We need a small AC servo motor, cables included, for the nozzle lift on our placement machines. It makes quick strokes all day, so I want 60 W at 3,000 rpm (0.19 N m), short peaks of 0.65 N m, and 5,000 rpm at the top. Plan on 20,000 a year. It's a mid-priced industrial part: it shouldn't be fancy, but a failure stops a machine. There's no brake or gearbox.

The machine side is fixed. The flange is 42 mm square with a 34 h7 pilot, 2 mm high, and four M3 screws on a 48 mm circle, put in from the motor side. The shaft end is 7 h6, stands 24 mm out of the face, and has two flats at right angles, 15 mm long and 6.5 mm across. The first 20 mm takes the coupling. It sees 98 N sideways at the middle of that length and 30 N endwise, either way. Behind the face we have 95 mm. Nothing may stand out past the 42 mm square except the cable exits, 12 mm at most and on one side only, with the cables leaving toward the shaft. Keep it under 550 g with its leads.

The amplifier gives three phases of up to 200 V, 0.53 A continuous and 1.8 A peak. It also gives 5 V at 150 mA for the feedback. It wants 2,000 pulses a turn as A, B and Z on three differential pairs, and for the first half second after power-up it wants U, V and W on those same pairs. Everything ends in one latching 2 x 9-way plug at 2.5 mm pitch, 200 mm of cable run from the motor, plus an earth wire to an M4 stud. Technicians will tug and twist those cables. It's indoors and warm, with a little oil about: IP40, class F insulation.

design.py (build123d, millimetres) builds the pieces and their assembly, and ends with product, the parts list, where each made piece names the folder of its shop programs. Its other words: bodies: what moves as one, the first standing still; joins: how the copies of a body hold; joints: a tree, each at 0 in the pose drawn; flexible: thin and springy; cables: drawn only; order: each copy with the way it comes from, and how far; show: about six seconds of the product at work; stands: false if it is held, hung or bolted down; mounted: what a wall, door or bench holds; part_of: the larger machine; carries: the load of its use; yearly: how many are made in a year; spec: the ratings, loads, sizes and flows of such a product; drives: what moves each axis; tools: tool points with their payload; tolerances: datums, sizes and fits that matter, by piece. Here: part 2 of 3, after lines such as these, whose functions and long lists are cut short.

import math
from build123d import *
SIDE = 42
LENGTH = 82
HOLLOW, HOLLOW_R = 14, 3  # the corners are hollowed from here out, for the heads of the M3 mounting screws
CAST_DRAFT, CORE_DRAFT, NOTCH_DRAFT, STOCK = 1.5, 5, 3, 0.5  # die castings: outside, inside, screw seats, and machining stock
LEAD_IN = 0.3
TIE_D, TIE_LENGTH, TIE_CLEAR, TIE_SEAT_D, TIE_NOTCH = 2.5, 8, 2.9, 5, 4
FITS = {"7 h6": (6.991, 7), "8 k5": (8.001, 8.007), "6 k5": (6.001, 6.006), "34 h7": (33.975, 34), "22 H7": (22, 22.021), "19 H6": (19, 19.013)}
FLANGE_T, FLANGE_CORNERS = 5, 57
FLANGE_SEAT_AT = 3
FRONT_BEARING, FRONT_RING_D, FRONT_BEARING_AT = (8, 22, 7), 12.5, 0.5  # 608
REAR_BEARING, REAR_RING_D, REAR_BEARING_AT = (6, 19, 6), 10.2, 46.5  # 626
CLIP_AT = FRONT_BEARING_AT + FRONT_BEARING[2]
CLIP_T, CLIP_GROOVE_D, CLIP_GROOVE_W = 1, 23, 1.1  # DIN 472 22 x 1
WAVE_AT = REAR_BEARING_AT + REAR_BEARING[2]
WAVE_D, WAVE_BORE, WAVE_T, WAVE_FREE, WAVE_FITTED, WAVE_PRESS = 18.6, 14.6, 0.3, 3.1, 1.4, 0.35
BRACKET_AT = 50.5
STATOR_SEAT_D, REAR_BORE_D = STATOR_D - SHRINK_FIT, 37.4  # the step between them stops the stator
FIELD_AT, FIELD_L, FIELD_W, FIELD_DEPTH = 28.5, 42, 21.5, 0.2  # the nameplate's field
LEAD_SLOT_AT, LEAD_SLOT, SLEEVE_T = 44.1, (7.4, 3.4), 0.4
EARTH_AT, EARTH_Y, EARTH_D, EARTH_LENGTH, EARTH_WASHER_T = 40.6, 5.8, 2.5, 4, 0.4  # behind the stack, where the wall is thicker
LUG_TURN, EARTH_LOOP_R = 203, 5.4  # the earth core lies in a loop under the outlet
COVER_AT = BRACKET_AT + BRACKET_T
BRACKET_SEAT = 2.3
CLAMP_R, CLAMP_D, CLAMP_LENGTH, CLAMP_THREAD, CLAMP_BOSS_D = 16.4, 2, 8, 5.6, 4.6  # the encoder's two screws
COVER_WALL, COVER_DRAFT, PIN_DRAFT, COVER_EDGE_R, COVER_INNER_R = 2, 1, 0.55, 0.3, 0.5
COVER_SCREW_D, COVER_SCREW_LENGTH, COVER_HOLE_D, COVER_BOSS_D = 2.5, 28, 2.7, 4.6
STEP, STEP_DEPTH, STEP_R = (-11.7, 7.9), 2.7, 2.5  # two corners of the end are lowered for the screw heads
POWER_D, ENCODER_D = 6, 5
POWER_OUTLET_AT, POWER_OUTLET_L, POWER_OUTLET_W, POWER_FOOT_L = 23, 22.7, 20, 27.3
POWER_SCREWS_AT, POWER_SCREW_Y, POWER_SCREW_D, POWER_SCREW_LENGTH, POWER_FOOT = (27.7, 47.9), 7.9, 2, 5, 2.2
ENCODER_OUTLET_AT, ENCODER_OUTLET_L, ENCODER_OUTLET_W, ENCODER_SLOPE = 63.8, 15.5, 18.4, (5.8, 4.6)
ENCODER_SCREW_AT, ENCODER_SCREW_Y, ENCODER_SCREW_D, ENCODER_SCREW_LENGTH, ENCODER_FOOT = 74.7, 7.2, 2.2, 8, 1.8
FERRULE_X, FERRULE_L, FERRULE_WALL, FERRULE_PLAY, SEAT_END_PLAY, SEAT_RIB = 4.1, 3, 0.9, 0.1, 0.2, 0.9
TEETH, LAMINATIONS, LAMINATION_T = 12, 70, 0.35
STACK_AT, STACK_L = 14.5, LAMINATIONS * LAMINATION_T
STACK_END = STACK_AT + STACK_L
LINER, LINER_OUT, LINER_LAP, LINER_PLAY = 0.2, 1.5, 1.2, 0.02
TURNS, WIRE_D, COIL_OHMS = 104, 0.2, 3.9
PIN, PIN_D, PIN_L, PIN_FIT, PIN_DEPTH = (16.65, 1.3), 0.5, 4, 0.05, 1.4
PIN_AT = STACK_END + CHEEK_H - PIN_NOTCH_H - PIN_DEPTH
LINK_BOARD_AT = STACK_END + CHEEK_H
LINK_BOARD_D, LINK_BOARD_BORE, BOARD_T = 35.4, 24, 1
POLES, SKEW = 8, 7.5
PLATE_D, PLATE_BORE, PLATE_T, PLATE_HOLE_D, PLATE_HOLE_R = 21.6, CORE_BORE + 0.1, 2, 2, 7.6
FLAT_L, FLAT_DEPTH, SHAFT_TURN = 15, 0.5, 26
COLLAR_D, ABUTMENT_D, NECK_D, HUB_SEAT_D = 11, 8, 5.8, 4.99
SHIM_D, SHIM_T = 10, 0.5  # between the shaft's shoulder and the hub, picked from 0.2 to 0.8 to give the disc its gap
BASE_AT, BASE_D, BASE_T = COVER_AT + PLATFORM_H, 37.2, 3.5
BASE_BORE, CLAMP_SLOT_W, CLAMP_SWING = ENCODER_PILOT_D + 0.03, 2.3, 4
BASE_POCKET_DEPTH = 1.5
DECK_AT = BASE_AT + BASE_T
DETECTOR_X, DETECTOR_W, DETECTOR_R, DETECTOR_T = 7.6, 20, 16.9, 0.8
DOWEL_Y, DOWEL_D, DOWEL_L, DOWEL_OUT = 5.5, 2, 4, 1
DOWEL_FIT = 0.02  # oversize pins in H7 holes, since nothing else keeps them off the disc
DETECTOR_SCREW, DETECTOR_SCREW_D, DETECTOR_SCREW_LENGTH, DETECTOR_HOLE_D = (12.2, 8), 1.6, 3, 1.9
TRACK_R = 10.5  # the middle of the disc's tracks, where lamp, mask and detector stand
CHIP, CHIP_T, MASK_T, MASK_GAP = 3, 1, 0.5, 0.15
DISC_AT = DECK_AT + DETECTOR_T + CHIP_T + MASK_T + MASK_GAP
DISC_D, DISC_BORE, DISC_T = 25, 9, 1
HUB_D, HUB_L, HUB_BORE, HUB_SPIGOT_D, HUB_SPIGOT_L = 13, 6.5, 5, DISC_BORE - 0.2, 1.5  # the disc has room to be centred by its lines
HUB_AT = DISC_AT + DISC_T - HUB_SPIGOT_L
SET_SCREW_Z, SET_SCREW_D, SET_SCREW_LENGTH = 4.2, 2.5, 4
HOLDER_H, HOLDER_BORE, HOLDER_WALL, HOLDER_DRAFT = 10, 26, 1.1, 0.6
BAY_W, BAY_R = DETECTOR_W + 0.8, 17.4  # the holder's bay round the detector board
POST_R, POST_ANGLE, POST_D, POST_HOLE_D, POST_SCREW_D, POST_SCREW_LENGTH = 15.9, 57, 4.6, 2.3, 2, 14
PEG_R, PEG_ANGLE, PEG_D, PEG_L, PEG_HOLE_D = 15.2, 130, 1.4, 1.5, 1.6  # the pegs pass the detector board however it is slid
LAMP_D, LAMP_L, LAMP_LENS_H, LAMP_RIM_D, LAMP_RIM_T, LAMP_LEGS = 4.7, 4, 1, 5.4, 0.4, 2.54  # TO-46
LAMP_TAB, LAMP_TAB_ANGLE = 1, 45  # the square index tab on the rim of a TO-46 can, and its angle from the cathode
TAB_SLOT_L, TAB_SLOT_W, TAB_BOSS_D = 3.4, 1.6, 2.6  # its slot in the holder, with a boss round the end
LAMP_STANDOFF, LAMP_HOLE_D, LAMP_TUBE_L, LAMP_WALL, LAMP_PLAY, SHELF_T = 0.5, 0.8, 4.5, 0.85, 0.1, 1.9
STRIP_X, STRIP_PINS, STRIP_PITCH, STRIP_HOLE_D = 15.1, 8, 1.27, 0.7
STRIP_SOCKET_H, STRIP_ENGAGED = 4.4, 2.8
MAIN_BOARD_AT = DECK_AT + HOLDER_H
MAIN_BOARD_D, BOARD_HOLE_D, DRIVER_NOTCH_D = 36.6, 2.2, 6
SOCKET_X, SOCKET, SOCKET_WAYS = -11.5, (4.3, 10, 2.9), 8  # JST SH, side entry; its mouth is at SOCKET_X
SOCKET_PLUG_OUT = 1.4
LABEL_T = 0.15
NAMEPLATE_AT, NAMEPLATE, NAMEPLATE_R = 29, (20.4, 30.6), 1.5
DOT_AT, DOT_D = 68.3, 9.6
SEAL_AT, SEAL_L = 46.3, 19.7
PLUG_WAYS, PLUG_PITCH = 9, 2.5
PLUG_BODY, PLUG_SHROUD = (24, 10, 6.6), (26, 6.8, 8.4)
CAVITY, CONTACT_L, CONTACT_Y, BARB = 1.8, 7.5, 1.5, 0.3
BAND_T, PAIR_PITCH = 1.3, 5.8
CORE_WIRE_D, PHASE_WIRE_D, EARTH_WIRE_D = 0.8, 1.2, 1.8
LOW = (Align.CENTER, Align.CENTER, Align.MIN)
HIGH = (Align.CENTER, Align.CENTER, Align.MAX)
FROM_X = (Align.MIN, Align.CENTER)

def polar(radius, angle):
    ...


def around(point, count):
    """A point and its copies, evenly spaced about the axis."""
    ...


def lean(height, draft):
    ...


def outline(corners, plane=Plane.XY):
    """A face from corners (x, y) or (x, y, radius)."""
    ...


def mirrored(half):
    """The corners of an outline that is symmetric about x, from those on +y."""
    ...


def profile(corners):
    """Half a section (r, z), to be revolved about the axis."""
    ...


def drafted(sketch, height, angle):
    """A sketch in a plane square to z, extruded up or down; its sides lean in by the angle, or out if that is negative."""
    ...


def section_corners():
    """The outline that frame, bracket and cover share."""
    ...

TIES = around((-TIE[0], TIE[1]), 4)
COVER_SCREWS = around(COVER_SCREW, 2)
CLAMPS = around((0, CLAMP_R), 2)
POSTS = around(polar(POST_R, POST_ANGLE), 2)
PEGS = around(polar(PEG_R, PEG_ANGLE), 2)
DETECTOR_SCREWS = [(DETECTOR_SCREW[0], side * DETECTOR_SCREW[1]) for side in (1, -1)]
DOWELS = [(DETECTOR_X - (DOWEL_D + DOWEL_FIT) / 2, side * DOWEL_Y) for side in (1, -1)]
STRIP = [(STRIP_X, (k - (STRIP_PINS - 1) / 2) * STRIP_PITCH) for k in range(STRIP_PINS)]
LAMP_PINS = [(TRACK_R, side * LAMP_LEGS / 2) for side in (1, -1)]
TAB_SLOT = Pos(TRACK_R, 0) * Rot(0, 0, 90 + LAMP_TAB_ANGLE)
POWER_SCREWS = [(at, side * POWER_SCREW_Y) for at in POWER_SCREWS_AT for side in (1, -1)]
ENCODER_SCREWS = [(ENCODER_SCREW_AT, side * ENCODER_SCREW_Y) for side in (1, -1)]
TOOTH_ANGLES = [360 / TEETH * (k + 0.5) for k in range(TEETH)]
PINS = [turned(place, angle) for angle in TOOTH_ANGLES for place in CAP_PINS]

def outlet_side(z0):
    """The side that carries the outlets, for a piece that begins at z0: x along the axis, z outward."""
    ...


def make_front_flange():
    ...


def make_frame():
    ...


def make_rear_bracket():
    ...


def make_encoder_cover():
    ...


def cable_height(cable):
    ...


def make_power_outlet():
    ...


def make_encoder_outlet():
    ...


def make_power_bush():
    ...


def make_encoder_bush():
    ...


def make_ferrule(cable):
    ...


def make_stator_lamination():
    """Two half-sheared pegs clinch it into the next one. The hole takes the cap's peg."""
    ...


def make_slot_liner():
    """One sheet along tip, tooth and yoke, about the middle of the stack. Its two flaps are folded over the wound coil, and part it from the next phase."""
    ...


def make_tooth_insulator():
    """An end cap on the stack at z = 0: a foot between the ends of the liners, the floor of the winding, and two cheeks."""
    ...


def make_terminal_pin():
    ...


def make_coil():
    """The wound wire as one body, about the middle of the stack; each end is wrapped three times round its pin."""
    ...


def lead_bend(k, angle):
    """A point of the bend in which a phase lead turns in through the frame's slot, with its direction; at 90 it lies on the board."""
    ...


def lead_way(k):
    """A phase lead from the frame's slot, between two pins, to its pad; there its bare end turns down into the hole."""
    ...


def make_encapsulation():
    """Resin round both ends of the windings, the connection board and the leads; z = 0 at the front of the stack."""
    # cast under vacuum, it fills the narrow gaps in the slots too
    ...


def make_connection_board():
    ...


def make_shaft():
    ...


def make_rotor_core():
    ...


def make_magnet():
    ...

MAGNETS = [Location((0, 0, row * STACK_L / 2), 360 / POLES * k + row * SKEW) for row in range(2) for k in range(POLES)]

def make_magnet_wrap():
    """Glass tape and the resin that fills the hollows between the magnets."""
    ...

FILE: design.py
def make_balance_plate():
    """It is bonded to the end of the core, and clears the shaft. The holes take balancing putty."""
    with BuildPart() as plate:
        Cylinder(PLATE_D / 2, PLATE_T, align=LOW)
        Hole(PLATE_BORE / 2)
        with PolarLocations(PLATE_HOLE_R, POLES):
            Hole(PLATE_HOLE_D / 2)
    return plate.part


def ball_track(bearing, ring, play):
    """The room that the balls sweep."""
    ball = 0.28 * (bearing[1] - bearing[0])
    return Solid.make_torus(ring / 2 + 0.35 * ball, ball / 2 + play, Plane.XY.offset(bearing[2] / 2))


def make_inner_ring(bearing, ring):
    with BuildPart() as inner:
        Cylinder(ring / 2, bearing[2], align=LOW)
        Hole(bearing[0] / 2)
        add(ball_track(bearing, ring, 0.02), mode=Mode.SUBTRACT)
    return inner.part


def make_outer_ring(bearing, ring):
    """With the balls and shields."""
    with BuildPart() as outer:
        Cylinder(bearing[1] / 2, bearing[2], align=LOW)
        chamfer(outer.edges().filter_by(GeomType.CIRCLE), 0.3)
        Hole(ring / 2 + 0.25)
        add(ball_track(bearing, ring, 0))
    return outer.part


def make_retaining_ring():
    with BuildPart() as ring:
        with BuildSketch():
            Circle(CLIP_GROOVE_D / 2)
            with Locations((0.5, 0)):
                Circle(CLIP_GROOVE_D / 2 - 2, mode=Mode.SUBTRACT)
            eyes = [polar(CLIP_GROOVE_D / 2 - 2.2, side * 24) for side in (1, -1)]
            with Locations(*eyes):
                Circle(1.9)
                Circle(0.9, mode=Mode.SUBTRACT)
            Polygon((0, 0), polar(CLIP_GROOVE_D, -14), polar(CLIP_GROOVE_D, 14), align=None, mode=Mode.SUBTRACT)
        extrude(amount=CLIP_T)
    return ring.part


def make_wave_washer():
    """Two turns of three waves, crest to crest, drawn WAVE_PRESS higher than the room that they press in."""
    # each turn is a closed ring
    rise, middle = (WAVE_FITTED + WAVE_PRESS) / 2 - WAVE_T, WAVE_FITTED / 2
    with BuildPart() as washer:
        for side in (1, -1):
            sections = []
            for angle in range(0, 361, 10):
                near = middle + side * (rise * (1 - math.cos(math.radians(3 * angle))) / 2 - 0.01)
                far = near + side * WAVE_T
                corners = [(WAVE_BORE / 2, near), (WAVE_D / 2, near), (WAVE_D / 2, far), (WAVE_BORE / 2, far)]
                sections.append(outline(corners, Plane.XZ.rotated((0, 0, angle))))
            loft(sections[:16], ruled=True)
            loft(sections[15:31], ruled=True)
            loft(sections[30:], ruled=True)
    return washer.part


# ---------------------------------------------------------------- encoder

def base_casting():
    """The encoder's base as it leaves the die, with a pocket under the detector board."""
    with BuildPart() as casting:
        with Locations((0, 0, -STOCK)):
            Cone(BASE_D / 2, BASE_D / 2 - lean(BASE_T + 2 * STOCK, 2 * CAST_DRAFT), BASE_T + 2 * STOCK, align=LOW)
            Cone(BASE_BORE / 2 - 0.75, BASE_BORE / 2 - 0.25, BASE_T + 2 * STOCK, align=LOW, mode=Mode.SUBTRACT)
        near, far, narrow, wide = DETECTOR_X + 0.4, STRIP_X + 1.4, DOWEL_Y - 2, STRIP[-1][1] + 1.4
        half = [(near, narrow, 0.8), (STRIP_X - 1.8, narrow, 0.8), (STRIP_X - 1.8, wide, 0.8), (far, wide, 0.8)]
        pocket = outline(mirrored(half), Plane.XY.offset(BASE_T - BASE_POCKET_DEPTH))
        add(drafted(pocket, BASE_T, -CORE_DRAFT), mode=Mode.SUBTRACT)
        fillet(casting.faces().filter_by(Plane.XY).sort_by(Axis.Z)[1].edges(), 0.6)
    return casting.part


def make_encoder_base():
    with BuildPart() as base:
        add(base_casting())
        Cylinder(BASE_D, BASE_T, align=LOW, mode=Mode.INTERSECT)
        Hole(BASE_BORE / 2)
        Cone(BASE_BORE / 2 + LEAD_IN, BASE_BORE / 2, LEAD_IN, align=LOW, mode=Mode.SUBTRACT)
        # the slots trim the encoder on the running motor, after the hub has been set
        with BuildSketch():
            for middle in (90, 270):
                SlotArc(Edge.make_circle(CLAMP_R, start_angle=middle - CLAMP_SWING, end_angle=middle + CLAMP_SWING), CLAMP_SLOT_W)
        extrude(amount=BASE_T, mode=Mode.SUBTRACT)
        for places, diameter in ((POSTS, POST_SCREW_D), (DETECTOR_SCREWS, DETECTOR_SCREW_D), (PEGS, PEG_HOLE_D), (DOWELS, DOWEL_D)):
            with Locations(*places):
                Hole(diameter / 2)
    return base.part


def make_dowel():
    with BuildPart() as dowel:
        Cylinder((DOWEL_D + DOWEL_FIT) / 2, DOWEL_L, align=LOW)
        chamfer(dowel.edges().filter_by(GeomType.CIRCLE), 0.2)
    return dowel.part


def holder_plan(grow):
    with BuildSketch() as plan:
        Rectangle(2 * BAY_R, BAY_W + 2 * grow, align=FROM_X)
        Circle(BAY_R + grow, mode=Mode.INTERSECT)
        Circle(HOLDER_BORE / 2 + grow)
    return plan.sketch


def holder_room():
    """The dust-tight room round the disc, less the shelf and tube that hold the lamp."""
    tube = (LAMP_D + LAMP_PLAY) / 2 + LAMP_WALL
    with BuildPart() as room:
        add(drafted(holder_plan(0), HOLDER_H, HOLDER_DRAFT))
        with Locations((TRACK_R, 0, HOLDER_H - SHELF_T)):
            Box(2 * tube + 0.1, 2 * BAY_W, HOLDER_H, align=LOW, mode=Mode.SUBTRACT)
        with Locations(TAB_SLOT * Pos(TAB_SLOT_L, 0, HOLDER_H - SHELF_T)):
            Cylinder(TAB_BOSS_D / 2, HOLDER_H, align=LOW, mode=Mode.SUBTRACT)
        with Locations((TRACK_R, 0, HOLDER_H - LAMP_TUBE_L)):
            Cone(tube - lean(LAMP_TUBE_L, HOLDER_DRAFT), tube, LAMP_TUBE_L, align=LOW, mode=Mode.SUBTRACT)
    return room.part


def make_emitter_holder():
    rim_depth = LAMP_STANDOFF + LAMP_RIM_T + LAMP_PLAY
    with BuildPart() as holder:
        add(drafted(holder_plan(HOLDER_WALL), HOLDER_H, HOLDER_DRAFT))
        with Locations(*POSTS):
            Cone(POST_D / 2, POST_D / 2 - lean(HOLDER_H, HOLDER_DRAFT), HOLDER_H, align=LOW)
        with Locations(*PEGS):
            Cone(PEG_D + 0.2, PEG_D + 0.1, HOLDER_WALL + 0.3, align=LOW)
            Cylinder(PEG_D / 2, PEG_L, align=HIGH)
        add(holder_room(), mode=Mode.SUBTRACT)
        with Locations(*POSTS):
            Hole(POST_HOLE_D / 2)
        with Locations((TRACK_R, 0, HOLDER_H)):
            CounterBoreHole((LAMP_D + LAMP_PLAY) / 2, LAMP_RIM_D / 2 + LAMP_PLAY, rim_depth)
        with BuildSketch(Plane.XY.offset(HOLDER_H)):
            with Locations(TAB_SLOT * Pos(TAB_SLOT_L / 2, 0)):
                SlotCenterToCenter(TAB_SLOT_L, TAB_SLOT_W)
        extrude(amount=-rim_depth, mode=Mode.SUBTRACT)
    return holder.part


def make_disc_hub():
    with BuildPart() as hub:
        bore, spigot, body = HUB_BORE / 2, HUB_SPIGOT_D / 2, HUB_D / 2
        revolve(profile([(bore + LEAD_IN, 0), (spigot - LEAD_IN, 0), (spigot, LEAD_IN), (spigot, HUB_SPIGOT_L), (body, HUB_SPIGOT_L),
                         (body, HUB_L), (bore, HUB_L), (bore, LEAD_IN)]), Axis.Z)
        for way in ((1, 0, 0), (0, 1, 0)):
            with BuildSketch(Plane((0, 0, SET_SCREW_Z), z_dir=way)):
                Circle(SET_SCREW_D / 2)
            extrude(amount=HUB_D, mode=Mode.SUBTRACT)
    return hub.part


def make_gap_shim():
    with BuildPart() as shim:
        Cylinder(SHIM_D / 2, SHIM_T, align=LOW)
        Hole(HUB_BORE / 2 + 0.02)
    return shim.part


def make_code_disc():
    with BuildPart() as disc:
        Cylinder(DISC_D / 2, DISC_T, align=LOW)
        Hole(DISC_BORE / 2)
    return disc.part


def make_tile(thickness):
    """The detector chip, and the mask that lies on it."""
    with BuildPart() as tile:
        Box(CHIP, CHIP, thickness, align=LOW)
    return tile.part


def make_emitter():
    """A metal can, with the lens in its end."""
    lens = 0.85 * LAMP_D / 2
    ball = (lens ** 2 + LAMP_LENS_H ** 2) / (2 * LAMP_LENS_H)
    with BuildPart() as lamp:
        with Locations((0, 0, LAMP_L + LAMP_LENS_H - ball)):
            Sphere(ball)
        split(bisect_by=Plane.XY.offset(LAMP_L))
        Cylinder(LAMP_D / 2, LAMP_L, align=LOW)
        Cylinder(LAMP_RIM_D / 2, LAMP_RIM_T, align=LOW)
        Box(LAMP_RIM_D / 2 + LAMP_TAB, LAMP_TAB, LAMP_RIM_T, rotation=(0, 0, -LAMP_TAB_ANGLE), align=(Align.MIN, Align.CENTER, Align.MIN))
        with GridLocations(LAMP_LEGS, 0, 2, 1):
            Cylinder(0.225, LAMP_STANDOFF + BOARD_T + 1, align=HIGH)
    return lamp.part


def make_detector_board():
    with BuildPart() as board:
        with BuildSketch():
            with Locations((DETECTOR_X, 0)):
                Rectangle(DETECTOR_R, DETECTOR_W, align=FROM_X)
            Circle(DETECTOR_R, mode=Mode.INTERSECT)
        extrude(amount=DETECTOR_T)
        for places, diameter in ((DETECTOR_SCREWS, DETECTOR_HOLE_D), (STRIP, STRIP_HOLE_D)):
            with Locations(*places):
                Hole(diameter / 2)
    return board.part


def make_main_board():
    """The notches let a driver reach the screws of the base while the encoder runs."""
    with BuildPart() as board:
        with BuildSketch():
            Circle(MAIN_BOARD_D / 2)
            with Locations(*around((0, CLAMP_R + 0.5), 2)):
                Circle(DRIVER_NOTCH_D / 2, mode=Mode.SUBTRACT)
        extrude(amount=BOARD_T)
        for places, diameter in ((POSTS, BOARD_HOLE_D), (STRIP, STRIP_HOLE_D), (LAMP_PINS, LAMP_HOLE_D)):
            with Locations(*places):
                Hole(diameter / 2)
    return board.part


def make_pin_strip():
    """It stands on the detector board at z = 0 and reaches into the socket under the main board."""
    with BuildPart() as strip:
        with Locations((STRIP_X, 0)):
            Box(2.1, STRIP_PINS * STRIP_PITCH, 2.5, align=LOW)
        with Locations(*[(x, y, -DETECTOR_T - 0.6) for x, y in STRIP]):
            Box(0.4, 0.4, HOLDER_H - STRIP_SOCKET_H + STRIP_ENGAGED + 0.6, align=LOW)
    return strip.part


def make_strip_socket():
    """It hangs under the main board at z = 0, so that the board lifts off with its two screws."""
    with BuildPart() as socket:
        with Locations((STRIP_X, 0)):
            Box(2.2, STRIP_PINS * STRIP_PITCH + 0.4, STRIP_SOCKET_H, align=HIGH)
        with Locations(*STRIP):
            Box(0.2, 0.4, 2.4, align=LOW)
        with Locations(*[(x, y, -STRIP_SOCKET_H) for x, y in STRIP]):
            Box(0.4, 0.4, STRIP_ENGAGED + 0.8, align=LOW, mode=Mode.SUBTRACT)
    return socket.part


def make_encoder_socket():
    """Its mouth is at x = 0; the rib inside keys the plug."""
    depth, width, height = SOCKET
    with BuildPart() as socket:
        Box(depth, width, height, align=(Align.MIN, Align.CENTER, Align.MIN))
        with Locations((0, 0, height / 2)):
            Box(depth - 1, width - 1, height - 1, align=(Align.MIN, Align.CENTER, Align.CENTER), mode=Mode.SUBTRACT)
        with Locations((0, 2, height - 0.5)):
            Box(depth, 0.6, 0.4, align=(Align.MIN, Align.CENTER, Align.MAX))
    return socket.part


def make_encoder_plug():
    depth, width, height = SOCKET
    with BuildPart() as plug:
        with Locations((0, 0, height / 2)):
            Box(depth - 1, width - 0.96, height - 0.96, align=(Align.MIN, Align.CENTER, Align.CENTER))
            Box(SOCKET_PLUG_OUT, width - 0.6, height - 0.3, align=(Align.MAX, Align.CENTER, Align.CENTER))
        with Locations((0, 2, height - 0.45)):
            Box(depth, 0.7, 0.5, align=(Align.MIN, Align.CENTER, Align.MAX), mode=Mode.SUBTRACT)
    return plug.part


# ---------------------------------------------------------------- screws and labels

PAN_HEADS = {1.6: (3.2, 1.3), 2: (4, 1.6), 2.2: (4.2, 1.8), 2.5: (5, 2.1)}


def make_pan_screw(diameter, length, point=0.25):
    head, height = PAN_HEADS[diameter]
    tip = 0.2 if point > 1 else diameter / 2 - point
    with BuildPart() as screw:
        revolve(profile([(0, -length), (tip, -length), (diameter / 2, point - length), (diameter / 2, 0), (head / 2, 0),
                         (head / 2, height, 0.55 * height), (0, height)]), Axis.Z)
        with BuildSketch(Plane.XY.offset(height)):
            for angle in (0, 90):
                Rectangle(0.5 * head, 0.12 * head, rotation=angle)
        extrude(amount=-0.6 * height, mode=Mode.SUBTRACT)
    return screw.part


def make_body_screw():
    with BuildPart() as screw:
        revolve(profile([(0, -TIE_LENGTH), (TIE_D / 2 - 0.3, -TIE_LENGTH), (TIE_D / 2, 0.3 - TIE_LENGTH), (TIE_D / 2, 0), (2.25, 0),
                         (2.25, TIE_D, 0.25), (0, TIE_D)]), Axis.Z)
        with BuildSketch(Plane.XY.offset(TIE_D)):
            RegularPolygon(1, 6, major_radius=False)
        extrude(amount=-1.4, mode=Mode.SUBTRACT)
    return screw.part


def make_set_screw():
    with BuildPart() as screw:
        Cylinder(SET_SCREW_D / 2, SET_SCREW_LENGTH, align=HIGH)
        chamfer(screw.edges().filter_by(GeomType.CIRCLE).sort_by(Axis.Z)[0], 0.3)
        with BuildSketch():
            RegularPolygon(0.65, 6, major_radius=False)
        extrude(amount=-1.2, mode=Mode.SUBTRACT)
    return screw.part


def make_nameplate():
    with BuildPart() as plate:
        with BuildSketch():
            RectangleRounded(NAMEPLATE[1], NAMEPLATE[0], NAMEPLATE_R)
        extrude(amount=FIELD_DEPTH)
    return plate.part


def make_dot_label():
    with BuildPart() as dot:
        Cylinder(DOT_D / 2, LABEL_T, align=LOW)
    return dot.part


def make_paper_seal():
    """It lies in the hollow of one corner, across both seams of the bracket."""
    with BuildPart() as seal:
        with BuildSketch():
            add(outline(section_corners()))
            offset(amount=LABEL_T)
            add(outline(section_corners()), mode=Mode.SUBTRACT)
            Polygon((HOLLOW - 2, HOLLOW - 1), (SIDE / 2 - 2.2, HOLLOW - 1), (SIDE / 2 - 2.2, SIDE), (HOLLOW - 2, SIDE), align=None, mode=Mode.INTERSECT)
        extrude(amount=SEAL_L)
    return seal.part


# ---------------------------------------------------------------- harness

LUG_T, LUG_BARREL = 0.8, (3, 5.5)
WAYS = [((k - (PLUG_WAYS - 1) / 2) * PLUG_PITCH, PLUG_SHROUD[2] / 2 + row * PLUG_PITCH / 2) for row in (1, -1) for k in range(PLUG_WAYS)]


def make_earth_lug():
    with BuildPart() as lug:
        Cylinder(EARTH_D, LUG_T, align=LOW)
        Box(LUG_BARREL[1], 2.2, LUG_T, align=(Align.MIN, Align.CENTER, Align.MIN))
        with BuildSketch(Plane.YZ.offset(LUG_BARREL[0])):
            with Locations((0, 1.3)):
                Circle(1.3)
                Circle(0.5, mode=Mode.SUBTRACT)
        extrude(amount=LUG_BARREL[1] - LUG_BARREL[0])
        Hole(EARTH_D / 2 + 0.1)
    return lug.part


def make_earth_washer():
    """Its teeth bite through the paint, and lock the screw."""
    with BuildPart() as washer:
        with BuildSketch():
            Circle(2.75)
            Circle(1.35, mode=Mode.SUBTRACT)
            with PolarLocations(1.5, 7):
                Rectangle(1, 0.25, mode=Mode.SUBTRACT)
        extrude(amount=EARTH_WASHER_T)
    return washer.part


def make_lead_sleeve():
    """It lines the frame's slot, and keeps the leads off its edges."""
    with BuildPart() as sleeve:
        with BuildSketch():
            SlotOverall(*LEAD_SLOT, rotation=90)
            SlotOverall(*[size - 2 * SLEEVE_T for size in LEAD_SLOT], rotation=90, mode=Mode.SUBTRACT)
        extrude(amount=(REAR_BORE_D - SIDE) / 2)
    return sleeve.part


def make_plug_housing():
    """The wires enter at y = 0, and the latch is on top."""
    (width, length, height), (shroud_w, shroud_l, shroud_h) = PLUG_BODY, PLUG_SHROUD
    along = (Align.CENTER, Align.MIN, Align.CENTER)
    with BuildPart() as plug:
        with Locations((0, 0, shroud_h / 2)):
            Box(width, length, height, align=along)
        with Locations((0, length, shroud_h / 2)):
            Box(shroud_w, shroud_l, shroud_h, align=along)
        with Locations((0, length + 1, shroud_h / 2)):
            Box(shroud_w - 1.8, shroud_l, shroud_h - 1.8, align=along, mode=Mode.SUBTRACT)
        with Locations((0, length, shroud_h)):
            Box(4.8, shroud_l, 1.8, align=along, mode=Mode.SUBTRACT)
        # the latch rocks on a web, and has a ribbed back and a thumb pad
        top = (shroud_h + height) / 2
        extrude(outline([(4.6, top + 1.5), (8.6, top + 1), (8.6, top - 0.1), (9.8, top - 0.1), (9.8, top + 0.9), (13, top + 0.9), (13, top), (14.6, top + 0.6),
                         (14.6, top + 1.8), (6, top + 2.5), (6, top + 3.4), (4.6, top + 3.4)], Plane.YZ), amount=1.8, both=True)
        with Locations(*[(x, 6.6, top + 2.3) for x in (-1, 0, 1)]):
            Box(0.45, 9, 1.6, align=along, mode=Mode.SUBTRACT)
        for x, z in WAYS:
            with Locations((x, 0, z)):
                Box(CAVITY, CONTACT_Y + CONTACT_L, CAVITY, align=along, mode=Mode.SUBTRACT)
                Box(1.2, length + 1, 1.2, align=along, mode=Mode.SUBTRACT)
            with Locations((x + CAVITY / 2, CONTACT_Y + 3, z)):
                Box(2 * BARB + 0.2, 3.5, 1.2, align=along, mode=Mode.SUBTRACT)
    return plug.part


def make_plug_contact():
    """A crimped socket along y, with a lance that catches in the housing."""
    side = CAVITY / 2 - 0.03
    with BuildPart() as contact:
        with BuildSketch(Plane.XZ):
            Rectangle(2 * side, 2 * side)
            Rectangle(2 * side - 0.4, 2 * side - 0.4, mode=Mode.SUBTRACT)
            Rectangle(2 * side, 0.6, align=(Align.MAX, Align.CENTER), mode=Mode.SUBTRACT)
        extrude(amount=-CONTACT_L)
        with Locations((side, 2.8, 0)):
            Box(1, 3.3, 1.1, align=(Align.CENTER, Align.MIN, Align.CENTER), mode=Mode.SUBTRACT)
        extrude(outline([(side + BARB, 3.02), (side + BARB - 0.2, 3.02), (side - 0.2, 6.1), (side, 6.1)]), amount=0.4, both=True)
    return contact.part


def make_earth_terminal():
    """A fork for an M4 stud; the wire enters its barrel at x = 0."""
    with BuildPart() as terminal:
        with BuildSketch(Plane.YZ):
            Circle(1.6)
            Circle(0.9, mode=Mode.SUBTRACT)
        extrude(amount=6)
        extrude(outline([(5.5, -1.5), (8, -1.5), (10, -3.4), (17, -3.4, 1), (17, 3.4, 1), (10, 3.4), (8, 1.5), (5.5, 1.5)]), amount=0.35, both=True)
        with Locations((17, 0)):
            Box(7.6, 4.3, 1, mode=Mode.SUBTRACT)
        with Locations((13.2, 0)):
            Hole(2.15)
    return terminal.part


def make_terminal_sleeve():
    with BuildPart() as sleeve:
        revolve(outline([(-3, 1.6), (6, 1.6), (6, 1.9), (4.5, 2.5, 2), (-3, 2.5, 0.6)]), Axis.X)
    return sleeve.part


def make_shield_splice():
    """A closed-end connector along x, open at x = 0."""
    with BuildPart() as splice:
        revolve(outline([(0, 2), (4, 2), (5, 1.2), (9, 1.2), (9, 0), (10, 0), (10, 2.2, 1), (5, 2.2), (4, 2.5), (0, 2.5)]), Axis.X)
    return splice.part


def pair_loop(grow):
    """A line round the two cables, which lie side by side along y."""
    with BuildSketch(Plane.YZ) as loop:
        SlotCenterToCenter(PAIR_PITCH - (POWER_D - ENCODER_D) / 2, POWER_D + 2 * grow)
    return loop.sketch.wire()


def make_band(knot=False):
    path = pair_loop(BAND_T / 2)
    with BuildPart() as band:
        with BuildSketch(Plane(path @ 0, x_dir=(1, 0, 0), z_dir=path % 0)):
            with GridLocations(0.8 * BAND_T, 0, 1 if knot else 2, 1):
                Circle(BAND_T / 2)
        sweep(path=path)
        if knot:
            with Locations((0, PAIR_PITCH / 2 + POWER_D / 2 + BAND_T / 2, 0)):
                Sphere(1.2)
                for rotation, length in (((20, 90, 0), 6), ((0, -70, 0), 4)):
                    Cylinder(0.4 * BAND_T, length, rotation=rotation, align=LOW)
    return band.part


def make_cable_tie(bore):
    """Drawn tight about x, with its head on +y."""
    with BuildPart() as tie:
        with BuildSketch(Plane.YZ):
            Circle(bore / 2 + 1)
            Circle(bore / 2, mode=Mode.SUBTRACT)
        extrude(amount=1.25, both=True)
        with Locations((0, bore / 2 + 2, 0)):
            Box(3.8, 3.4, 3.8)
        with Locations((0, bore / 2 + 3.7, 0)):
            Box(2.6, 1.6, 1.2, mode=Mode.SUBTRACT)
    return tie.part


# ---------------------------------------------------------------- places

MOTOR = Plane((0, 0, SIDE / 2), x_dir=(0, 1, 0), z_dir=(1, 0, 0)).location
OUTLETS = MOTOR * outlet_side(0).location
TOP = Pos(0, 0, SIDE)
FLIP = Rot(180, 0, 0)
PLUG = Pos(116.1, 19.8, 4.4) * Rot(0, 0, -23) * Rot(0, -19, 0)
TERMINAL = Pos(30.8, 78.3, 3.5) * Rot(0, 0, 38) * Rot(92, 0, 0)
SPLICE = Pos(102.8, 8.4, 15.5) * Rot(0, 0, 117)
LUG = OUTLETS * Pos(EARTH_AT, EARTH_Y, EARTH_WASHER_T) * Rot(0, 0, LUG_TURN)
# in a band's own frame the cables run along x, the power cable on +y
BANDS = [Pos(61, -81, 4.3) * Rot(0, 0, -40), Pos(121.3, -27, 6.6) * Rot(0, 0, 80) * Rot(220, 0, 0)]
KNOTTED_BAND = Pos(82, -97, 6.6) * Rot(0, 0, -18) * Rot(58, 0, 0)
SHEATH_TIE = Pos(119.3, -17.6, 7.6) * Rot(0, 0, 155) * Rot(170, 0, 0)
CORE_TIE = Pos(108.6, -9.8, 10) * Rot(0, 0, 115)
SHEATH_TIE_BORE, CORE_TIE_BORE = 11.2, 7.4


def at(distance, x=0, y=0, turn=0):
    """A place on the motor, so far behind the mounting face."""
    return MOTOR * Pos(x, y, distance) * Rot(0, 0, turn)


def spot(place, x=0, y=0, z=0):
    return (place * Pos(x, y, z)).position


def heading(place, x=0, y=0, z=0):
    return (spot(place, x, y, z) - place.position).normalized()


def cable(diameter, finish, *points):
    """A cable through points; one given as (point, direction) keeps that direction, the others follow their neighbours."""
    spots = [Vector(point[0]) if len(tuple(point)) == 2 else Vector(point) for point in points]
    through = []
    for k, (point, here) in enumerate(zip(points, spots)):
        before, after = spots[max(k - 1, 0)], spots[min(k + 1, len(spots) - 1)]
        ways = [way.normalized() for way in (here - before, after - here) if way.length > 0]
        way = Vector(point[1]) if len(tuple(point)) == 2 else sum(ways[1:], ways[0])
        through.append(["housing", [round(v, 2) for v in here], [round(v, 3) for v in way.normalized()]])
    return {"d": diameter, "finish": finish, "through": through}


def through_band(place, side):
    return spot(place, y=side * PAIR_PITCH / 2 - (POWER_D - ENCODER_D) / 4), heading(place, x=1)


FORWARD, BACK, INWARD = (-1, 0, 0), (1, 0, 0), (0, 1, 0)
POWER_END = OUTLETS * Pos(POWER_OUTLET_AT + FERRULE_X + FERRULE_L, 0, cable_height(POWER_D))
ENCODER_END = OUTLETS * Pos(ENCODER_OUTLET_AT + FERRULE_X + FERRULE_L, 0, cable_height(ENCODER_D))
POWER_BREAKOUT, ENCODER_BREAKOUT = spot(SHEATH_TIE, 1.5, 0.6, 2.5), spot(SHEATH_TIE, 1.5, -1.4, -2.6)
BREAKOUT_WAY = heading(SHEATH_TIE, x=1)

# the cores U, V, W and A, /A, B, /B, Z, /Z, 5 V, 0 V: colour, diameter, way of the plug, and place in the bundle (across, up)
PHASES = [("red", PHASE_WIRE_D, 7, (0.7, -1.4)), ("white", PHASE_WIRE_D, 16, (-0.7, -1.4)), ("black", PHASE_WIRE_D, 17, (2.1, -1.2))]
SIGNALS = [("#1f78d1", CORE_WIRE_D, 0, (-1.2, 1.3)), ("#8a5a44", CORE_WIRE_D, 10, (1.2, 0.2)), ("#2e9d5b", CORE_WIRE_D, 2, (-2.2, 0.2)),
           ("#9a72c0", CORE_WIRE_D, 12, (-1.1, 0.2)), ("white", CORE_WIRE_D, 13, (0, 1.3)), ("#d9c75a", CORE_WIRE_D, 5, (0, 0.2)),
           ("#c0392b", CORE_WIRE_D, 1, (1.2, 1.3)), ("black", CORE_WIRE_D, 14, (2.3, 0.2))]
SHIELD_WAY = 9
USED_WAYS = sorted([core[2] for core in PHASES + SIGNALS] + [SHIELD_WAY])
BUNDLE_BEND = Pos(104, 4, 9) * Rot(0, 0, 100)
EARTH_GREEN = "#4aa564 plastic"


def into_plug(way):
    x, z = WAYS[way]
    return [(spot(PLUG, 0.96 * x - 0.5, -2.5, z), heading(PLUG, 0.04 * (x + 13), 1)), (spot(PLUG, x, CONTACT_Y + 2, z), heading(PLUG, y=1))]


def loose_core(breakout, colour, diameter, way, lay):
    """From the end of the sheath, through the second tie, to its contact."""
    start = breakout - 0.7 * lay[0] * heading(SHEATH_TIE, y=1) + Vector(0, 0, 0.7 * lay[1] + (0.6 if diameter == PHASE_WIRE_D else -0.5))
    return cable(diameter, f"{colour} plastic", (start, BREAKOUT_WAY), (spot(CORE_TIE, 0, *lay), heading(CORE_TIE, x=1)),
                 (spot(BUNDLE_BEND, 0, *lay), heading(BUNDLE_BEND, x=1)), *into_plug(way))


def phase_lead(k):
    """From the end of the sheath, through the frame's slot, to its pad."""
    way = [lead_bend(k, 0), lead_bend(k, 35), *lead_way(k)]
    return cable(PHASE_WIRE_D, f"{PHASES[k][0]} plastic", (spot(POWER_END, 0, 1.25 * (1 - k), -0.9), BACK),
                 *[(spot(MOTOR, *point), heading(MOTOR, *direction)) for point, direction in way])


def earth_lead():
    """From the end of the sheath, once round the outlet's room and down to its lug. With 30 mm to spare it is the last core that a pull reaches."""
    middle = LUG * Pos(LUG_BARREL[1], EARTH_LOOP_R, -EARTH_WASHER_T)
    heights = (5.4, 5.3, 4.7, 3.7, 2.6, 1.6, 1.1)
    loop = [middle * Rot(0, 0, -120 - 45 * k) * Pos(EARTH_LOOP_R, 0, height) for k, height in enumerate(heights)]
    falls = [(after - before) / (EARTH_LOOP_R * math.pi / 2) for before, after in zip((heights[0], *heights), (*heights[1:], heights[-1]))]
    return cable(EARTH_WIRE_D, EARTH_GREEN, (spot(POWER_END, 0, 1, 1), heading(POWER_END, 1, 0.1)),
                 *[(spot(place), heading(place, 0, -1, fall)) for place, fall in zip(loop, falls)], (spot(LUG, LUG_BARREL[1], 0, 1.3), heading(LUG, x=-1)))


def encoder_lead(k):
    """From the end of the sheath, three abreast through the cover's slot, to way k + 1 of the plug on the main board."""
    across, height = (SOCKET_WAYS - 1) / 2 - k, MAIN_BOARD_AT + BOARD_T + SOCKET[2] / 2
    pitch = CORE_WIRE_D + 0.05
    column, row = [(1, -1), (1, 0), (1, 1), (0, 0), (0, -1), (-1, 1), (-1, 0), (-1, -1)][k]
    bend = cable_height(ENCODER_D) + row * pitch
    return cable(CORE_WIRE_D, f"{SIGNALS[k][0]} plastic", (spot(ENCODER_END, 0, column * pitch, row * pitch), BACK),
                 *[(spot(ENCODER_END, bend, column * pitch, -cable_height(ENCODER_D) - depth), INWARD) for depth in (0, COVER_WALL + 0.3)],
                 (spot(at(height, SOCKET_X - SOCKET_PLUG_OUT, across)), INWARD))

# Supply, from the amplifier in the machine, through the 18-way plug:
#   U, V, W: three phases of up to 200 V, 0.53 A rated and 1.8 A peak; power cable to the connection board and the 12 coils in star.
#     Four coils a phase give 15.6 ohms and, with the magnets at 80 C, 13.3 V at 1000 rpm and 0.38 N m/A.
#     That is 0.20 N m rated, of which iron and bearings take 0.01, and 0.66 N m peak, for which 5000 rpm asks 190 V between lines.
#   5 V, 150 mA: encoder cable to the main board, which feeds the lamp and, through the pin strip, the detector board.
#   A, B, Z: three RS-422 pairs back to the amplifier, which carry U, V and W for half a second after power-up.
#   Earth: from the fork terminal through the power cable to the screw in the frame. The shield ends at the plug.
#   There is no brake. Fuse, overload protection and stop circuit are those of the amplifier and the machine.
CABLES = [
    cable(POWER_D, "#26282c rubber", (spot(POWER_END), FORWARD), (spot(POWER_END, -10.7), FORWARD), (8, -25.2, 19), (-1.5, -29.5, 12), (-4, -38, 6),
          (2, -45, 3.6), (14, -50, 3.1), (26.5, -54, 3), (39.5, -61, 3), (52, -69.5, 3.3), through_band(BANDS[0], 1), (72.5, -88, 6.5),
          through_band(KNOTTED_BAND, 1), (93, -94.5, 8.5), (103, -85.5, 6), (114.5, -70, 3.2), (119, -54, 3.2), (122, -38.5, 3.7),
          through_band(BANDS[1], 1), (POWER_BREAKOUT, BREAKOUT_WAY)),
    cable(ENCODER_D, "#26282c rubber", (spot(ENCODER_END), FORWARD), (spot(ENCODER_END, -10.2), FORWARD), (53, -27, 16.5), (47, -31.5, 11),
          (37.5, -34, 9.5), (24.5, -33.5, 11.7), (13, -31.5, 17), (3, -30.3, 21), (-4.5, -31.8, 19.5), (-4.5, -36.5, 14.5), (3, -40.5, 10.5), (15, -46.5, 9),
          (26.5, -56.5, 8.5), (40, -69, 4.5), (51, -77.8, 3.2), through_band(BANDS[0], -1), (69, -93, 3), through_band(KNOTTED_BAND, -1),
          (91, -95, 2.7), (97.5, -86.5, 2.6), (103.5, -73.5, 2.6), (111, -55, 4), (115.5, -39, 7), through_band(BANDS[1], -1), (ENCODER_BREAKOUT, BREAKOUT_WAY)),
    cable(EARTH_WIRE_D, EARTH_GREEN, (POWER_BREAKOUT + Vector(0.5, 0, 1.5), BREAKOUT_WAY), (spot(CORE_TIE, 0, -0.5, 2.6), heading(CORE_TIE, 1, 0, 0.4)),
          (103, 0.5, 22), (93.5, 6.5, 35), (81, 9.3, 43.4), (68, 8, 43.8), (53, 5.4, 43.8), (38, 1.8, 43.4), (24, -2.2, 43.4), (10, -6.8, 43.4), (1, -9.4, 43.3),
          (-5.3, -10.4, 38), (-9.2, -8, 29), (-10.4, -3, 16), (-9.7, 5.3, 10.5), (-7.3, 15.5, 7), (-2, 21.5, 5), (7, 25.3, 3), (18, 29.7, 1.5), (29.3, 37.7, 1),
          (36.3, 48, 1), (38, 58.7, 1), (34.3, 67.2, 1.5), (28.5, 73, 2.8), (spot(TERMINAL, -2), heading(TERMINAL, x=1)), (spot(TERMINAL, 4), heading(TERMINAL, x=1))),
    *[loose_core(POWER_BREAKOUT, *core) for core in PHASES],
    *[loose_core(ENCODER_BREAKOUT, *core) for core in SIGNALS],
    cable(CORE_WIRE_D, "black plastic", (ENCODER_BREAKOUT + Vector(-1, 0, 1.4), BREAKOUT_WAY), (spot(CORE_TIE, 0, 1.6, 2.4), heading(CORE_TIE, x=1)),
          (spot(SPLICE, -2, 0.5), heading(SPLICE, x=1)), (spot(SPLICE, 8, 0.5), heading(SPLICE, x=1))),
    cable(CORE_WIRE_D, "black plastic", (spot(SPLICE, 8, -0.5), heading(SPLICE, x=-1)), (spot(SPLICE, 0, -0.5, -0.5), heading(SPLICE, -1, 0, -0.3)),
          (105.5, 7.5, 11.5), (103, 14, 6), *into_plug(SHIELD_WAY)),
    *[phase_lead(k) for k in range(len(PHASES))],
    earth_lead(),
    *[encoder_lead(k) for k in range(len(SIGNALS))],
]

if __name__ == "__main__":
    lamination, insulator, coil, magnet = make_stator_lamination(), make_tooth_insulator(), make_coil(), make_magnet()
    plate, body_screw, set_screw, contact, band = make_balance_plate(), make_body_screw(), make_set_screw(), make_plug_contact(), make_band()
    cover_screw, clamp_screw = make_pan_screw(COVER_SCREW_D, COVER_SCREW_LENGTH), make_pan_screw(CLAMP_D, CLAMP_LENGTH)
    board_screw, detector_screw = make_pan_screw(POST_SCREW_D, POST_SCREW_LENGTH), make_pan_screw(DETECTOR_SCREW_D, DETECTOR_SCREW_LENGTH)
    outlet_screw, tapping_screw = make_pan_screw(POWER_SCREW_D, POWER_SCREW_LENGTH), make_pan_screw(ENCODER_SCREW_D, ENCODER_SCREW_LENGTH, point=1.8)
    liner, pin, dowel = make_slot_liner(), make_terminal_pin(), make_dowel()
    hub = at(HUB_AT, turn=SHAFT_TURN)
    assembly = Compound(children=[
        at(FLANGE_T) * make_frame(),  # Frame-1
        at(0) * make_front_flange(),  # Front flange-1
        at(BRACKET_AT) * make_rear_bracket(),  # Rear bracket-1
        at(COVER_AT) * make_encoder_cover(),  # Encoder cover-1
        *[at(FLANGE_SEAT_AT, *place) * FLIP * body_screw for place in TIES],  # Body screw
        *[at(BRACKET_AT + BRACKET_SEAT, *place) * body_screw for place in TIES],  # Body screw
        *[at(LENGTH - STEP_DEPTH, *place) * cover_screw for place in COVER_SCREWS],  # Cover screw
        *[at(STACK_AT + k * LAMINATION_T, turn=angle) * lamination for angle in TOOTH_ANGLES for k in range(LAMINATIONS)],  # Stator lamination
        *[place * insulator for angle in TOOTH_ANGLES for place in (at(STACK_AT, turn=angle) * FLIP, at(STACK_END, turn=angle))],  # Tooth insulator
        *[at(STACK_AT + STACK_L / 2, turn=angle) * side * liner for angle in TOOTH_ANGLES for side in (Location(), FLIP)],  # Slot liner
        *[at(PIN_AT, *place) * pin for place in PINS],  # Terminal pin
        *[at(STACK_AT + STACK_L / 2, turn=angle) * coil for angle in TOOTH_ANGLES],  # Coil
        at(STACK_AT) * make_encapsulation(),  # Encapsulation-1
        at(LINK_BOARD_AT) * make_connection_board(),  # Connection board-1
        at(0, turn=SHAFT_TURN) * make_shaft(),  # Shaft-1
        at(STACK_AT) * make_rotor_core(),  # Rotor core-1
        *[at(STACK_AT, turn=SHAFT_TURN) * place * magnet for place in MAGNETS],  # Magnet
        at(STACK_AT, turn=SHAFT_TURN) * make_magnet_wrap(),  # Magnet wrap-1
        *[at(distance) * plate for distance in (STACK_AT - PLATE_T, STACK_END)],  # Balance plate
        at(FRONT_BEARING_AT) * make_inner_ring(FRONT_BEARING, FRONT_RING_D),  # Front bearing inner ring-1
        at(FRONT_BEARING_AT) * make_outer_ring(FRONT_BEARING, FRONT_RING_D),  # Front bearing outer ring-1
        at(REAR_BEARING_AT) * make_inner_ring(REAR_BEARING, REAR_RING_D),  # Rear bearing inner ring-1
        at(REAR_BEARING_AT) * make_outer_ring(REAR_BEARING, REAR_RING_D),  # Rear bearing outer ring-1
        at(CLIP_AT) * make_retaining_ring(),  # Retaining ring-1
        at(WAVE_AT) * make_wave_washer(),  # Wave washer-1
        at(BASE_AT) * make_encoder_base(),  # Encoder base-1
        *[at(DECK_AT, *place) * clamp_screw for place in CLAMPS],  # Base screw
        *[at(DECK_AT + DOWEL_OUT - DOWEL_L, *place) * dowel for place in DOWELS],  # Dowel
        at(DECK_AT) * make_detector_board(),  # Detector board-1
        at(DECK_AT + DETECTOR_T, TRACK_R) * make_tile(CHIP_T),  # Detector-1
        at(DECK_AT + DETECTOR_T + CHIP_T, TRACK_R) * make_tile(MASK_T),  # Fixed mask-1
        at(DECK_AT + DETECTOR_T) * make_pin_strip(),  # Pin strip-1
        *[at(DECK_AT + DETECTOR_T, *place) * detector_screw for place in DETECTOR_SCREWS],  # Detector screw
        at(HUB_AT - SHIM_T) * make_gap_shim(),  # Gap shim-1
        hub * make_disc_hub(),  # Disc hub-1
        at(DISC_AT) * make_code_disc(),  # Code disc-1
        *[hub * Rot(0, 0, angle) * Pos(HUB_SEAT_D / 2 + SET_SCREW_LENGTH, 0, SET_SCREW_Z) * Rot(0, 90, 0) * set_screw for angle in (0, 90)],  # Set screw
        at(DECK_AT) * make_emitter_holder(),  # Emitter holder-1
        at(MAIN_BOARD_AT - LAMP_STANDOFF, TRACK_R, turn=90) * FLIP * make_emitter(),  # Emitter-1
        at(MAIN_BOARD_AT) * make_main_board(),  # Main board-1
        at(MAIN_BOARD_AT) * make_strip_socket(),  # Strip socket-1
        *[at(MAIN_BOARD_AT + BOARD_T, *place) * board_screw for place in POSTS],  # Board screw
        at(MAIN_BOARD_AT + BOARD_T, SOCKET_X) * make_encoder_socket(),  # Encoder socket-1
        at(MAIN_BOARD_AT + BOARD_T, SOCKET_X) * make_encoder_plug(),  # Encoder plug-1
        OUTLETS * Pos(LEAD_SLOT_AT, 0) * make_lead_sleeve(),  # Lead sleeve-1
        LUG * Pos(0, 0, -EARTH_WASHER_T) * make_earth_washer(),  # Earth washer-1
        LUG * make_earth_lug(),  # Earth lug-1
        LUG * Pos(0, 0, LUG_T) * make_pan_screw(EARTH_D, EARTH_LENGTH),  # Earth screw-1
        OUTLETS * Pos(POWER_OUTLET_AT, 0) * make_power_outlet(),  # Power outlet-1
        OUTLETS * Pos(POWER_OUTLET_AT, 0) * make_power_bush(),  # Power bush-1
        POWER_END * Pos(-FERRULE_L, 0) * make_ferrule(POWER_D),  # Power ferrule-1
        *[OUTLETS * Pos(*place, POWER_FOOT) * outlet_screw for place in POWER_SCREWS],  # Outlet screw
        OUTLETS * Pos(ENCODER_OUTLET_AT, 0) * make_encoder_outlet(),  # Encoder outlet-1
        OUTLETS * Pos(ENCODER_OUTLET_AT, 0) * make_encoder_bush(),  # Encoder bush-1
        ENCODER_END * Pos(-FERRULE_L, 0) * make_ferrule(ENCODER_D),  # Encoder ferrule-1
        *[OUTLETS * Pos(*place, ENCODER_FOOT) * tapping_screw for place in ENCODER_SCREWS],  # Tapping screw
        TOP * Pos(NAMEPLATE_AT, 0, -FIELD_DEPTH) * make_nameplate(),  # Nameplate-1
        TOP * Pos(DOT_AT, 0, -lean(DOT_AT - COVER_AT, COVER_DRAFT)) * Rot(0, COVER_DRAFT, 0) * make_dot_label(),  # Dot label-1
        at(SEAL_AT) * make_paper_seal(),  # Paper seal-1
        PLUG * make_plug_housing(),  # Plug housing-1
        *[PLUG * Pos(WAYS[way][0], CONTACT_Y, WAYS[way][1]) * contact for way in USED_WAYS],  # Plug contact
        TERMINAL * make_earth_terminal(),  # Earth terminal-1
        TERMINAL * make_terminal_sleeve(),  # Terminal sleeve-1
        SPLICE * make_shield_splice(),  # Shield splice-1
        *[place * band for place in BANDS],  # Band
        KNOTTED_BAND * make_band(knot=True),  # Knotted band-1
        SHEATH_TIE * make_cable_tie(SHEATH_TIE_BORE),  # Sheath tie-1
        CORE_TIE * make_cable_tie(CORE_TIE_BORE),  # Core tie-1
    ])


def copies(name, count, first=1):
    return [f"{name}-{first + k}" for k in range(count)]


def put(names, way=None, travel=None, **how):
    return {"put": [names] if isinstance(names, str) else names, **({"from": way, "travel": travel} if way else {}), **how}


def fit(name, diameter, z):
    """A round face about the axis, held to the limits of its fit."""
    return {"at": [0, 0, z], "d": diameter, "size": [round(limit - diameter, 3) for limit in FITS[name]]}


def stack(k):
    return copies("Stator lamination", LAMINATIONS, k * LAMINATIONS + 1)


def segment_steps(k):
    """The die stacks a segment, a lamination a stroke, and it is handled as one. It gets its liners, caps and pins, and is wound."""
    return {"group": f"segment {k + 1}", "steps": [
        put(stack(k)[0]), *[put(name, BACK, 1) for name in stack(k)[1:]], put(copies("Slot liner", 2, 2 * k + 1), BACK, 28),
        put(f"Tooth insulator-{2 * k + 1}", FORWARD, 5), put(f"Tooth insulator-{2 * k + 2}", BACK, 5),
        put(copies("Terminal pin", 2, 2 * k + 1), BACK, 4), put(f"Coil-{k + 1}", in_place="wound")]}


OUTWARD, UP = (0, -1, 0), (0, 0, 1)
BLACK_PAINT, BLACK_RESIN = "#1b2024 paint", "#1d1d22 plastic"
# C3, since the k5 journals and the warm rotor take up all of a normal clearance
BEARING_VARIANT = "2Z/C3, greased for 150 C"
ROTOR = ["Shaft-1", "Rotor core-1", *copies("Magnet", 2 * POLES), "Magnet wrap-1", *copies("Balance plate", 2),
         "Front bearing inner ring-1", "Rear bearing inner ring-1", "Gap shim-1", "Disc hub-1", "Code disc-1", *copies("Set screw", 2)]

product = {
    "name": "AC servo motor 60 W with cables (SANMOTION Q2AA04006D)",
    "yearly": 20000,
    "part_of": "placement machine",
    "pieces": {
        "Frame": {"folder": "frame", "material": "aluminium 6063-T6", "finish": BLACK_PAINT},
        "Front flange": {"folder": "front_flange", "material": "aluminium A380", "finish": BLACK_PAINT},
        "Rear bracket": {"folder": "rear_bracket", "material": "aluminium A380", "finish": BLACK_PAINT},
        "Encoder cover": {"folder": "encoder_cover", "material": "PBT-GF30 V0", "finish": BLACK_RESIN},
        "Power outlet": {"folder": "power_outlet", "material": "PBT-GF30 V0", "finish": BLACK_RESIN},
        "Encoder outlet": {"folder": "encoder_outlet", "material": "PBT-GF30 V0", "finish": BLACK_RESIN},
        "Power bush": {"folder": "power_bush", "material": "rubber NBR", "finish": "black rubber"},
        "Encoder bush": {"folder": "encoder_bush", "material": "rubber NBR", "finish": "black rubber"},
        "Stator lamination": {"folder": "stator_lamination", "material": "electrical steel M270-35A", "finish": "steel"},
        "Tooth insulator": {"folder": "tooth_insulator", "material": "PPS-GF40", "finish": "#b9a27c plastic"},
        "Terminal pin": {"bought": f"knurled bobbin pin {PIN_D} x {PIN_L}, tinned", "material": "phosphor bronze", "finish": "tin", "grams": 0.007},
        # of liners, coils, encapsulation and magnet wrap only the stock is bought: the maker creases, winds and pours them in place
        "Slot liner": {"bought": f"aramid slot insulation paper {LINER} mm, class F, 5 kV", "material": "aramid paper", "finish": "#efe9d8 plastic", "grams": 0.08, "flexible": True},
        "Coil": {"bought": f"enamelled copper wire {WIRE_D} mm, class F, wound to a motor coil of {TURNS} turns", "material": "copper", "finish": "copper", "grams": 2},
        "Encapsulation": {"bought": "filled epoxy potting resin, class F", "material": "epoxy", "finish": "#6b4a2b plastic", "grams": 8},
        "Connection board": {"folder": "connection_board", "material": "FR4 class F (FR-5)", "finish": "#1c6b3c plastic"},
        "Shaft": {"folder": "shaft", "material": "steel C45", "finish": "polished steel"},
        "Rotor core": {"folder": "rotor_core", "material": "free-cutting steel 11SMnPb30", "finish": "steel"},
        "Magnet": {"bought": "NdFeB arc magnet N42UH 12.25 x 7 x 2, nickel plated", "material": "NdFeB", "finish": "nickel", "grams": 1.1},  # north and south in turn
        "Magnet wrap": {"bought": "glass fibre banding tape with epoxy resin", "material": "glass fibre", "finish": "#c9b778 plastic", "grams": 1.8},
        "Balance plate": {"folder": "balance_plate", "material": "brass C260", "finish": "brass"},
        "Front bearing inner ring": {"bought": "BEARING 608", "variant": BEARING_VARIANT},
        "Front bearing outer ring": {"bought": "BEARING 608", "variant": BEARING_VARIANT},
        "Rear bearing inner ring": {"bought": "BEARING 626", "variant": BEARING_VARIANT},
        "Rear bearing outer ring": {"bought": "BEARING 626", "variant": BEARING_VARIANT},
        "Retaining ring": {"bought": "retaining ring for bores DIN 472 22 x 1", "material": "spring steel", "finish": "blackened steel", "grams": 1, "flexible": True},
        "Wave washer": {"bought": f"two-turn wave spring washer {WAVE_BORE} x {WAVE_D} x {WAVE_T} for a 626 bearing, free height {WAVE_FREE}, 55 N at {WAVE_FITTED}",
                        "material": "spring steel", "finish": "blackened steel", "grams": 0.5, "flexible": True},
        "Encoder base": {"folder": "encoder_base", "material": "aluminium A380", "finish": "aluminium"},
        "Emitter holder": {"folder": "emitter_holder", "material": "PPS-GF40", "finish": "black plastic"},
        "Disc hub": {"folder": "disc_hub", "material": "brass C360", "finish": "brass"},
        "Gap shim": {"bought": f"shim ring DIN 988 {HUB_BORE} x {SHIM_D} x {SHIM_T}, in grades of 0.02", "material": "spring steel", "finish": "steel", "grams": 0.2},
        "Dowel": {"bought": f"oversize dowel pin {DOWEL_D + DOWEL_FIT:g} x {DOWEL_L}, ground within 0.003", "material": "steel", "finish": "steel", "grams": 0.1},
        "Code disc": {"bought": "chrome on glass code disc 25 x 9 x 1: 2000 lines, index and three 8-pole commutation tracks", "material": "glass", "finish": "clear", "grams": 1.1},
        "Fixed mask": {"bought": "chrome on glass encoder mask 3 x 3 x 0.5, 2000 lines, A and B windows on one radius", "material": "glass", "finish": "clear", "grams": 0.01},
        "Detector": {"bought": "six-channel encoder photo IC, DFN-8 3 x 3, 5 V 10 mA, to 125 C", "material": "epoxy", "finish": "black plastic", "grams": 0.03},
        "Emitter": {"bought": "point-source infrared encoder LED with collimating lens, TO-46, 850 nm, 50 mA, beam parallel within 1.5 degrees, to 125 C",
                    "material": "steel", "finish": "nickel", "grams": 0.3},
        "Detector board": {"folder": "detector_board", "material": "FR4", "finish": "#1c6b3c plastic"},
        "Main board": {"folder": "main_board", "material": "FR4", "finish": "#1c6b3c plastic"},
        "Pin strip": {"bought": "board stacking pin header 1 x 8, 1.27 pitch", "material": "brass", "finish": "brass", "grams": 0.3},
        "Strip socket": {"bought": "pin socket 1 x 8, 1.27 pitch", "material": "PA6", "finish": "black plastic", "grams": 0.15},
        "Encoder socket": {"bought": "side-entry socket of the JST SH kind, 8 ways, 1 mm pitch, to 105 C", "material": "PA6", "finish": "#efe9d8 plastic", "grams": 0.2},
        "Encoder plug": {"bought": "plug of the JST SH kind, 8 ways, with crimped contacts, to 105 C", "material": "PA6", "finish": "white plastic", "grams": 0.1},
        # the machine screws carry a locking compound; the earth screw has its toothed washer instead
        "Body screw": {"bought": f"ISO4762 M{TIE_D}x{TIE_LENGTH}"},
        "Cover screw": {"bought": f"ISO7045 M{COVER_SCREW_D}x{COVER_SCREW_LENGTH}", "finish": "blackened steel"},
        "Base screw": {"bought": f"ISO7045 M{CLAMP_D}x{CLAMP_LENGTH}"},
        "Board screw": {"bought": f"ISO7045 M{POST_SCREW_D}x{POST_SCREW_LENGTH}"},
        "Detector screw": {"bought": f"ISO7045 M{DETECTOR_SCREW_D}x{DETECTOR_SCREW_LENGTH}"},
        "Set screw": {"bought": f"ISO4026 M{SET_SCREW_D}x{SET_SCREW_LENGTH}"},
        "Earth screw": {"bought": f"ISO7045 M{EARTH_D}x{EARTH_LENGTH}"},
        "Outlet screw": {"bought": f"ISO7045 M{POWER_SCREW_D}x{POWER_SCREW_LENGTH}"},
        "Tapping screw": {"bought": f"TAPPING {ENCODER_SCREW_D}x{ENCODER_SCREW_LENGTH}", "finish": "blackened steel"},
        "Lead sleeve": {"bought": "varnished glass fibre sleeving 5 x 0.4, class F, as a grommet", "material": "glass fibre", "finish": "#efe9d8 plastic", "grams": 0.02},
        "Power ferrule": {"bought": "hexagonal crimp ferrule for a cable of 6 mm", "material": "brass", "finish": "brass", "grams": 0.6},
        "Encoder ferrule": {"bought": "hexagonal crimp ferrule for a cable of 5 mm", "material": "brass", "finish": "brass", "grams": 0.5},
        "Earth washer": {"bought": "toothed lock washer DIN 6798 J 2.7", "material": "spring steel", "finish": "zinc steel", "grams": 0.05},
        "Earth lug": {"bought": "crimp ring terminal 0.75 mm2, M2.5", "material": "copper", "finish": "tin", "grams": 0.2},
        "Nameplate": {"folder": "nameplate", "material": "PET", "finish": "#c4c7ca plastic"},
        "Dot label": {"bought": "round self-adhesive label, 9.6 across", "material": "paper", "finish": "#14b4d2 paint", "grams": 0.01},
        "Paper seal": {"bought": "self-adhesive paper seal 20 x 12", "material": "paper", "finish": "white paint", "grams": 0.03},
        "Plug housing": {"bought": "latching plug housing of the JST SM kind, 2 x 9 ways, 2.5 mm pitch, 250 V 3 A", "material": "PA6", "finish": "#3a3d44 plastic", "grams": 2.2},
        "Plug contact": {"bought": "crimp socket contact 3 A", "material": "phosphor bronze", "finish": "tin", "grams": 0.07, "flexible": True},
        "Earth terminal": {"bought": "crimp fork terminal 0.75 mm2, M4", "material": "copper", "finish": "tin", "grams": 0.6},
        "Terminal sleeve": {"bought": "insulating sleeve for a crimp terminal", "material": "PVC", "finish": "#d8d0c4 plastic", "grams": 0.15},
        "Shield splice": {"bought": "closed-end crimp connector CE-1", "material": "PA6", "finish": "#b3a284 plastic", "grams": 0.4},
        "Band": {"bought": "rubber band, in two turns", "material": "rubber NR", "finish": "#cdbb8c rubber", "grams": 0.1},
        "Knotted band": {"bought": "rubber band, knotted", "material": "rubber NR", "finish": "#cdbb8c rubber", "grams": 0.1},
        "Sheath tie": {"bought": "cable tie 2.5 x 100", "material": "PA6", "finish": "black plastic", "grams": 0.2},
        "Core tie": {"bought": "cable tie 2.5 x 80", "material": "PA6", "finish": "black plastic", "grams": 0.15},
    },
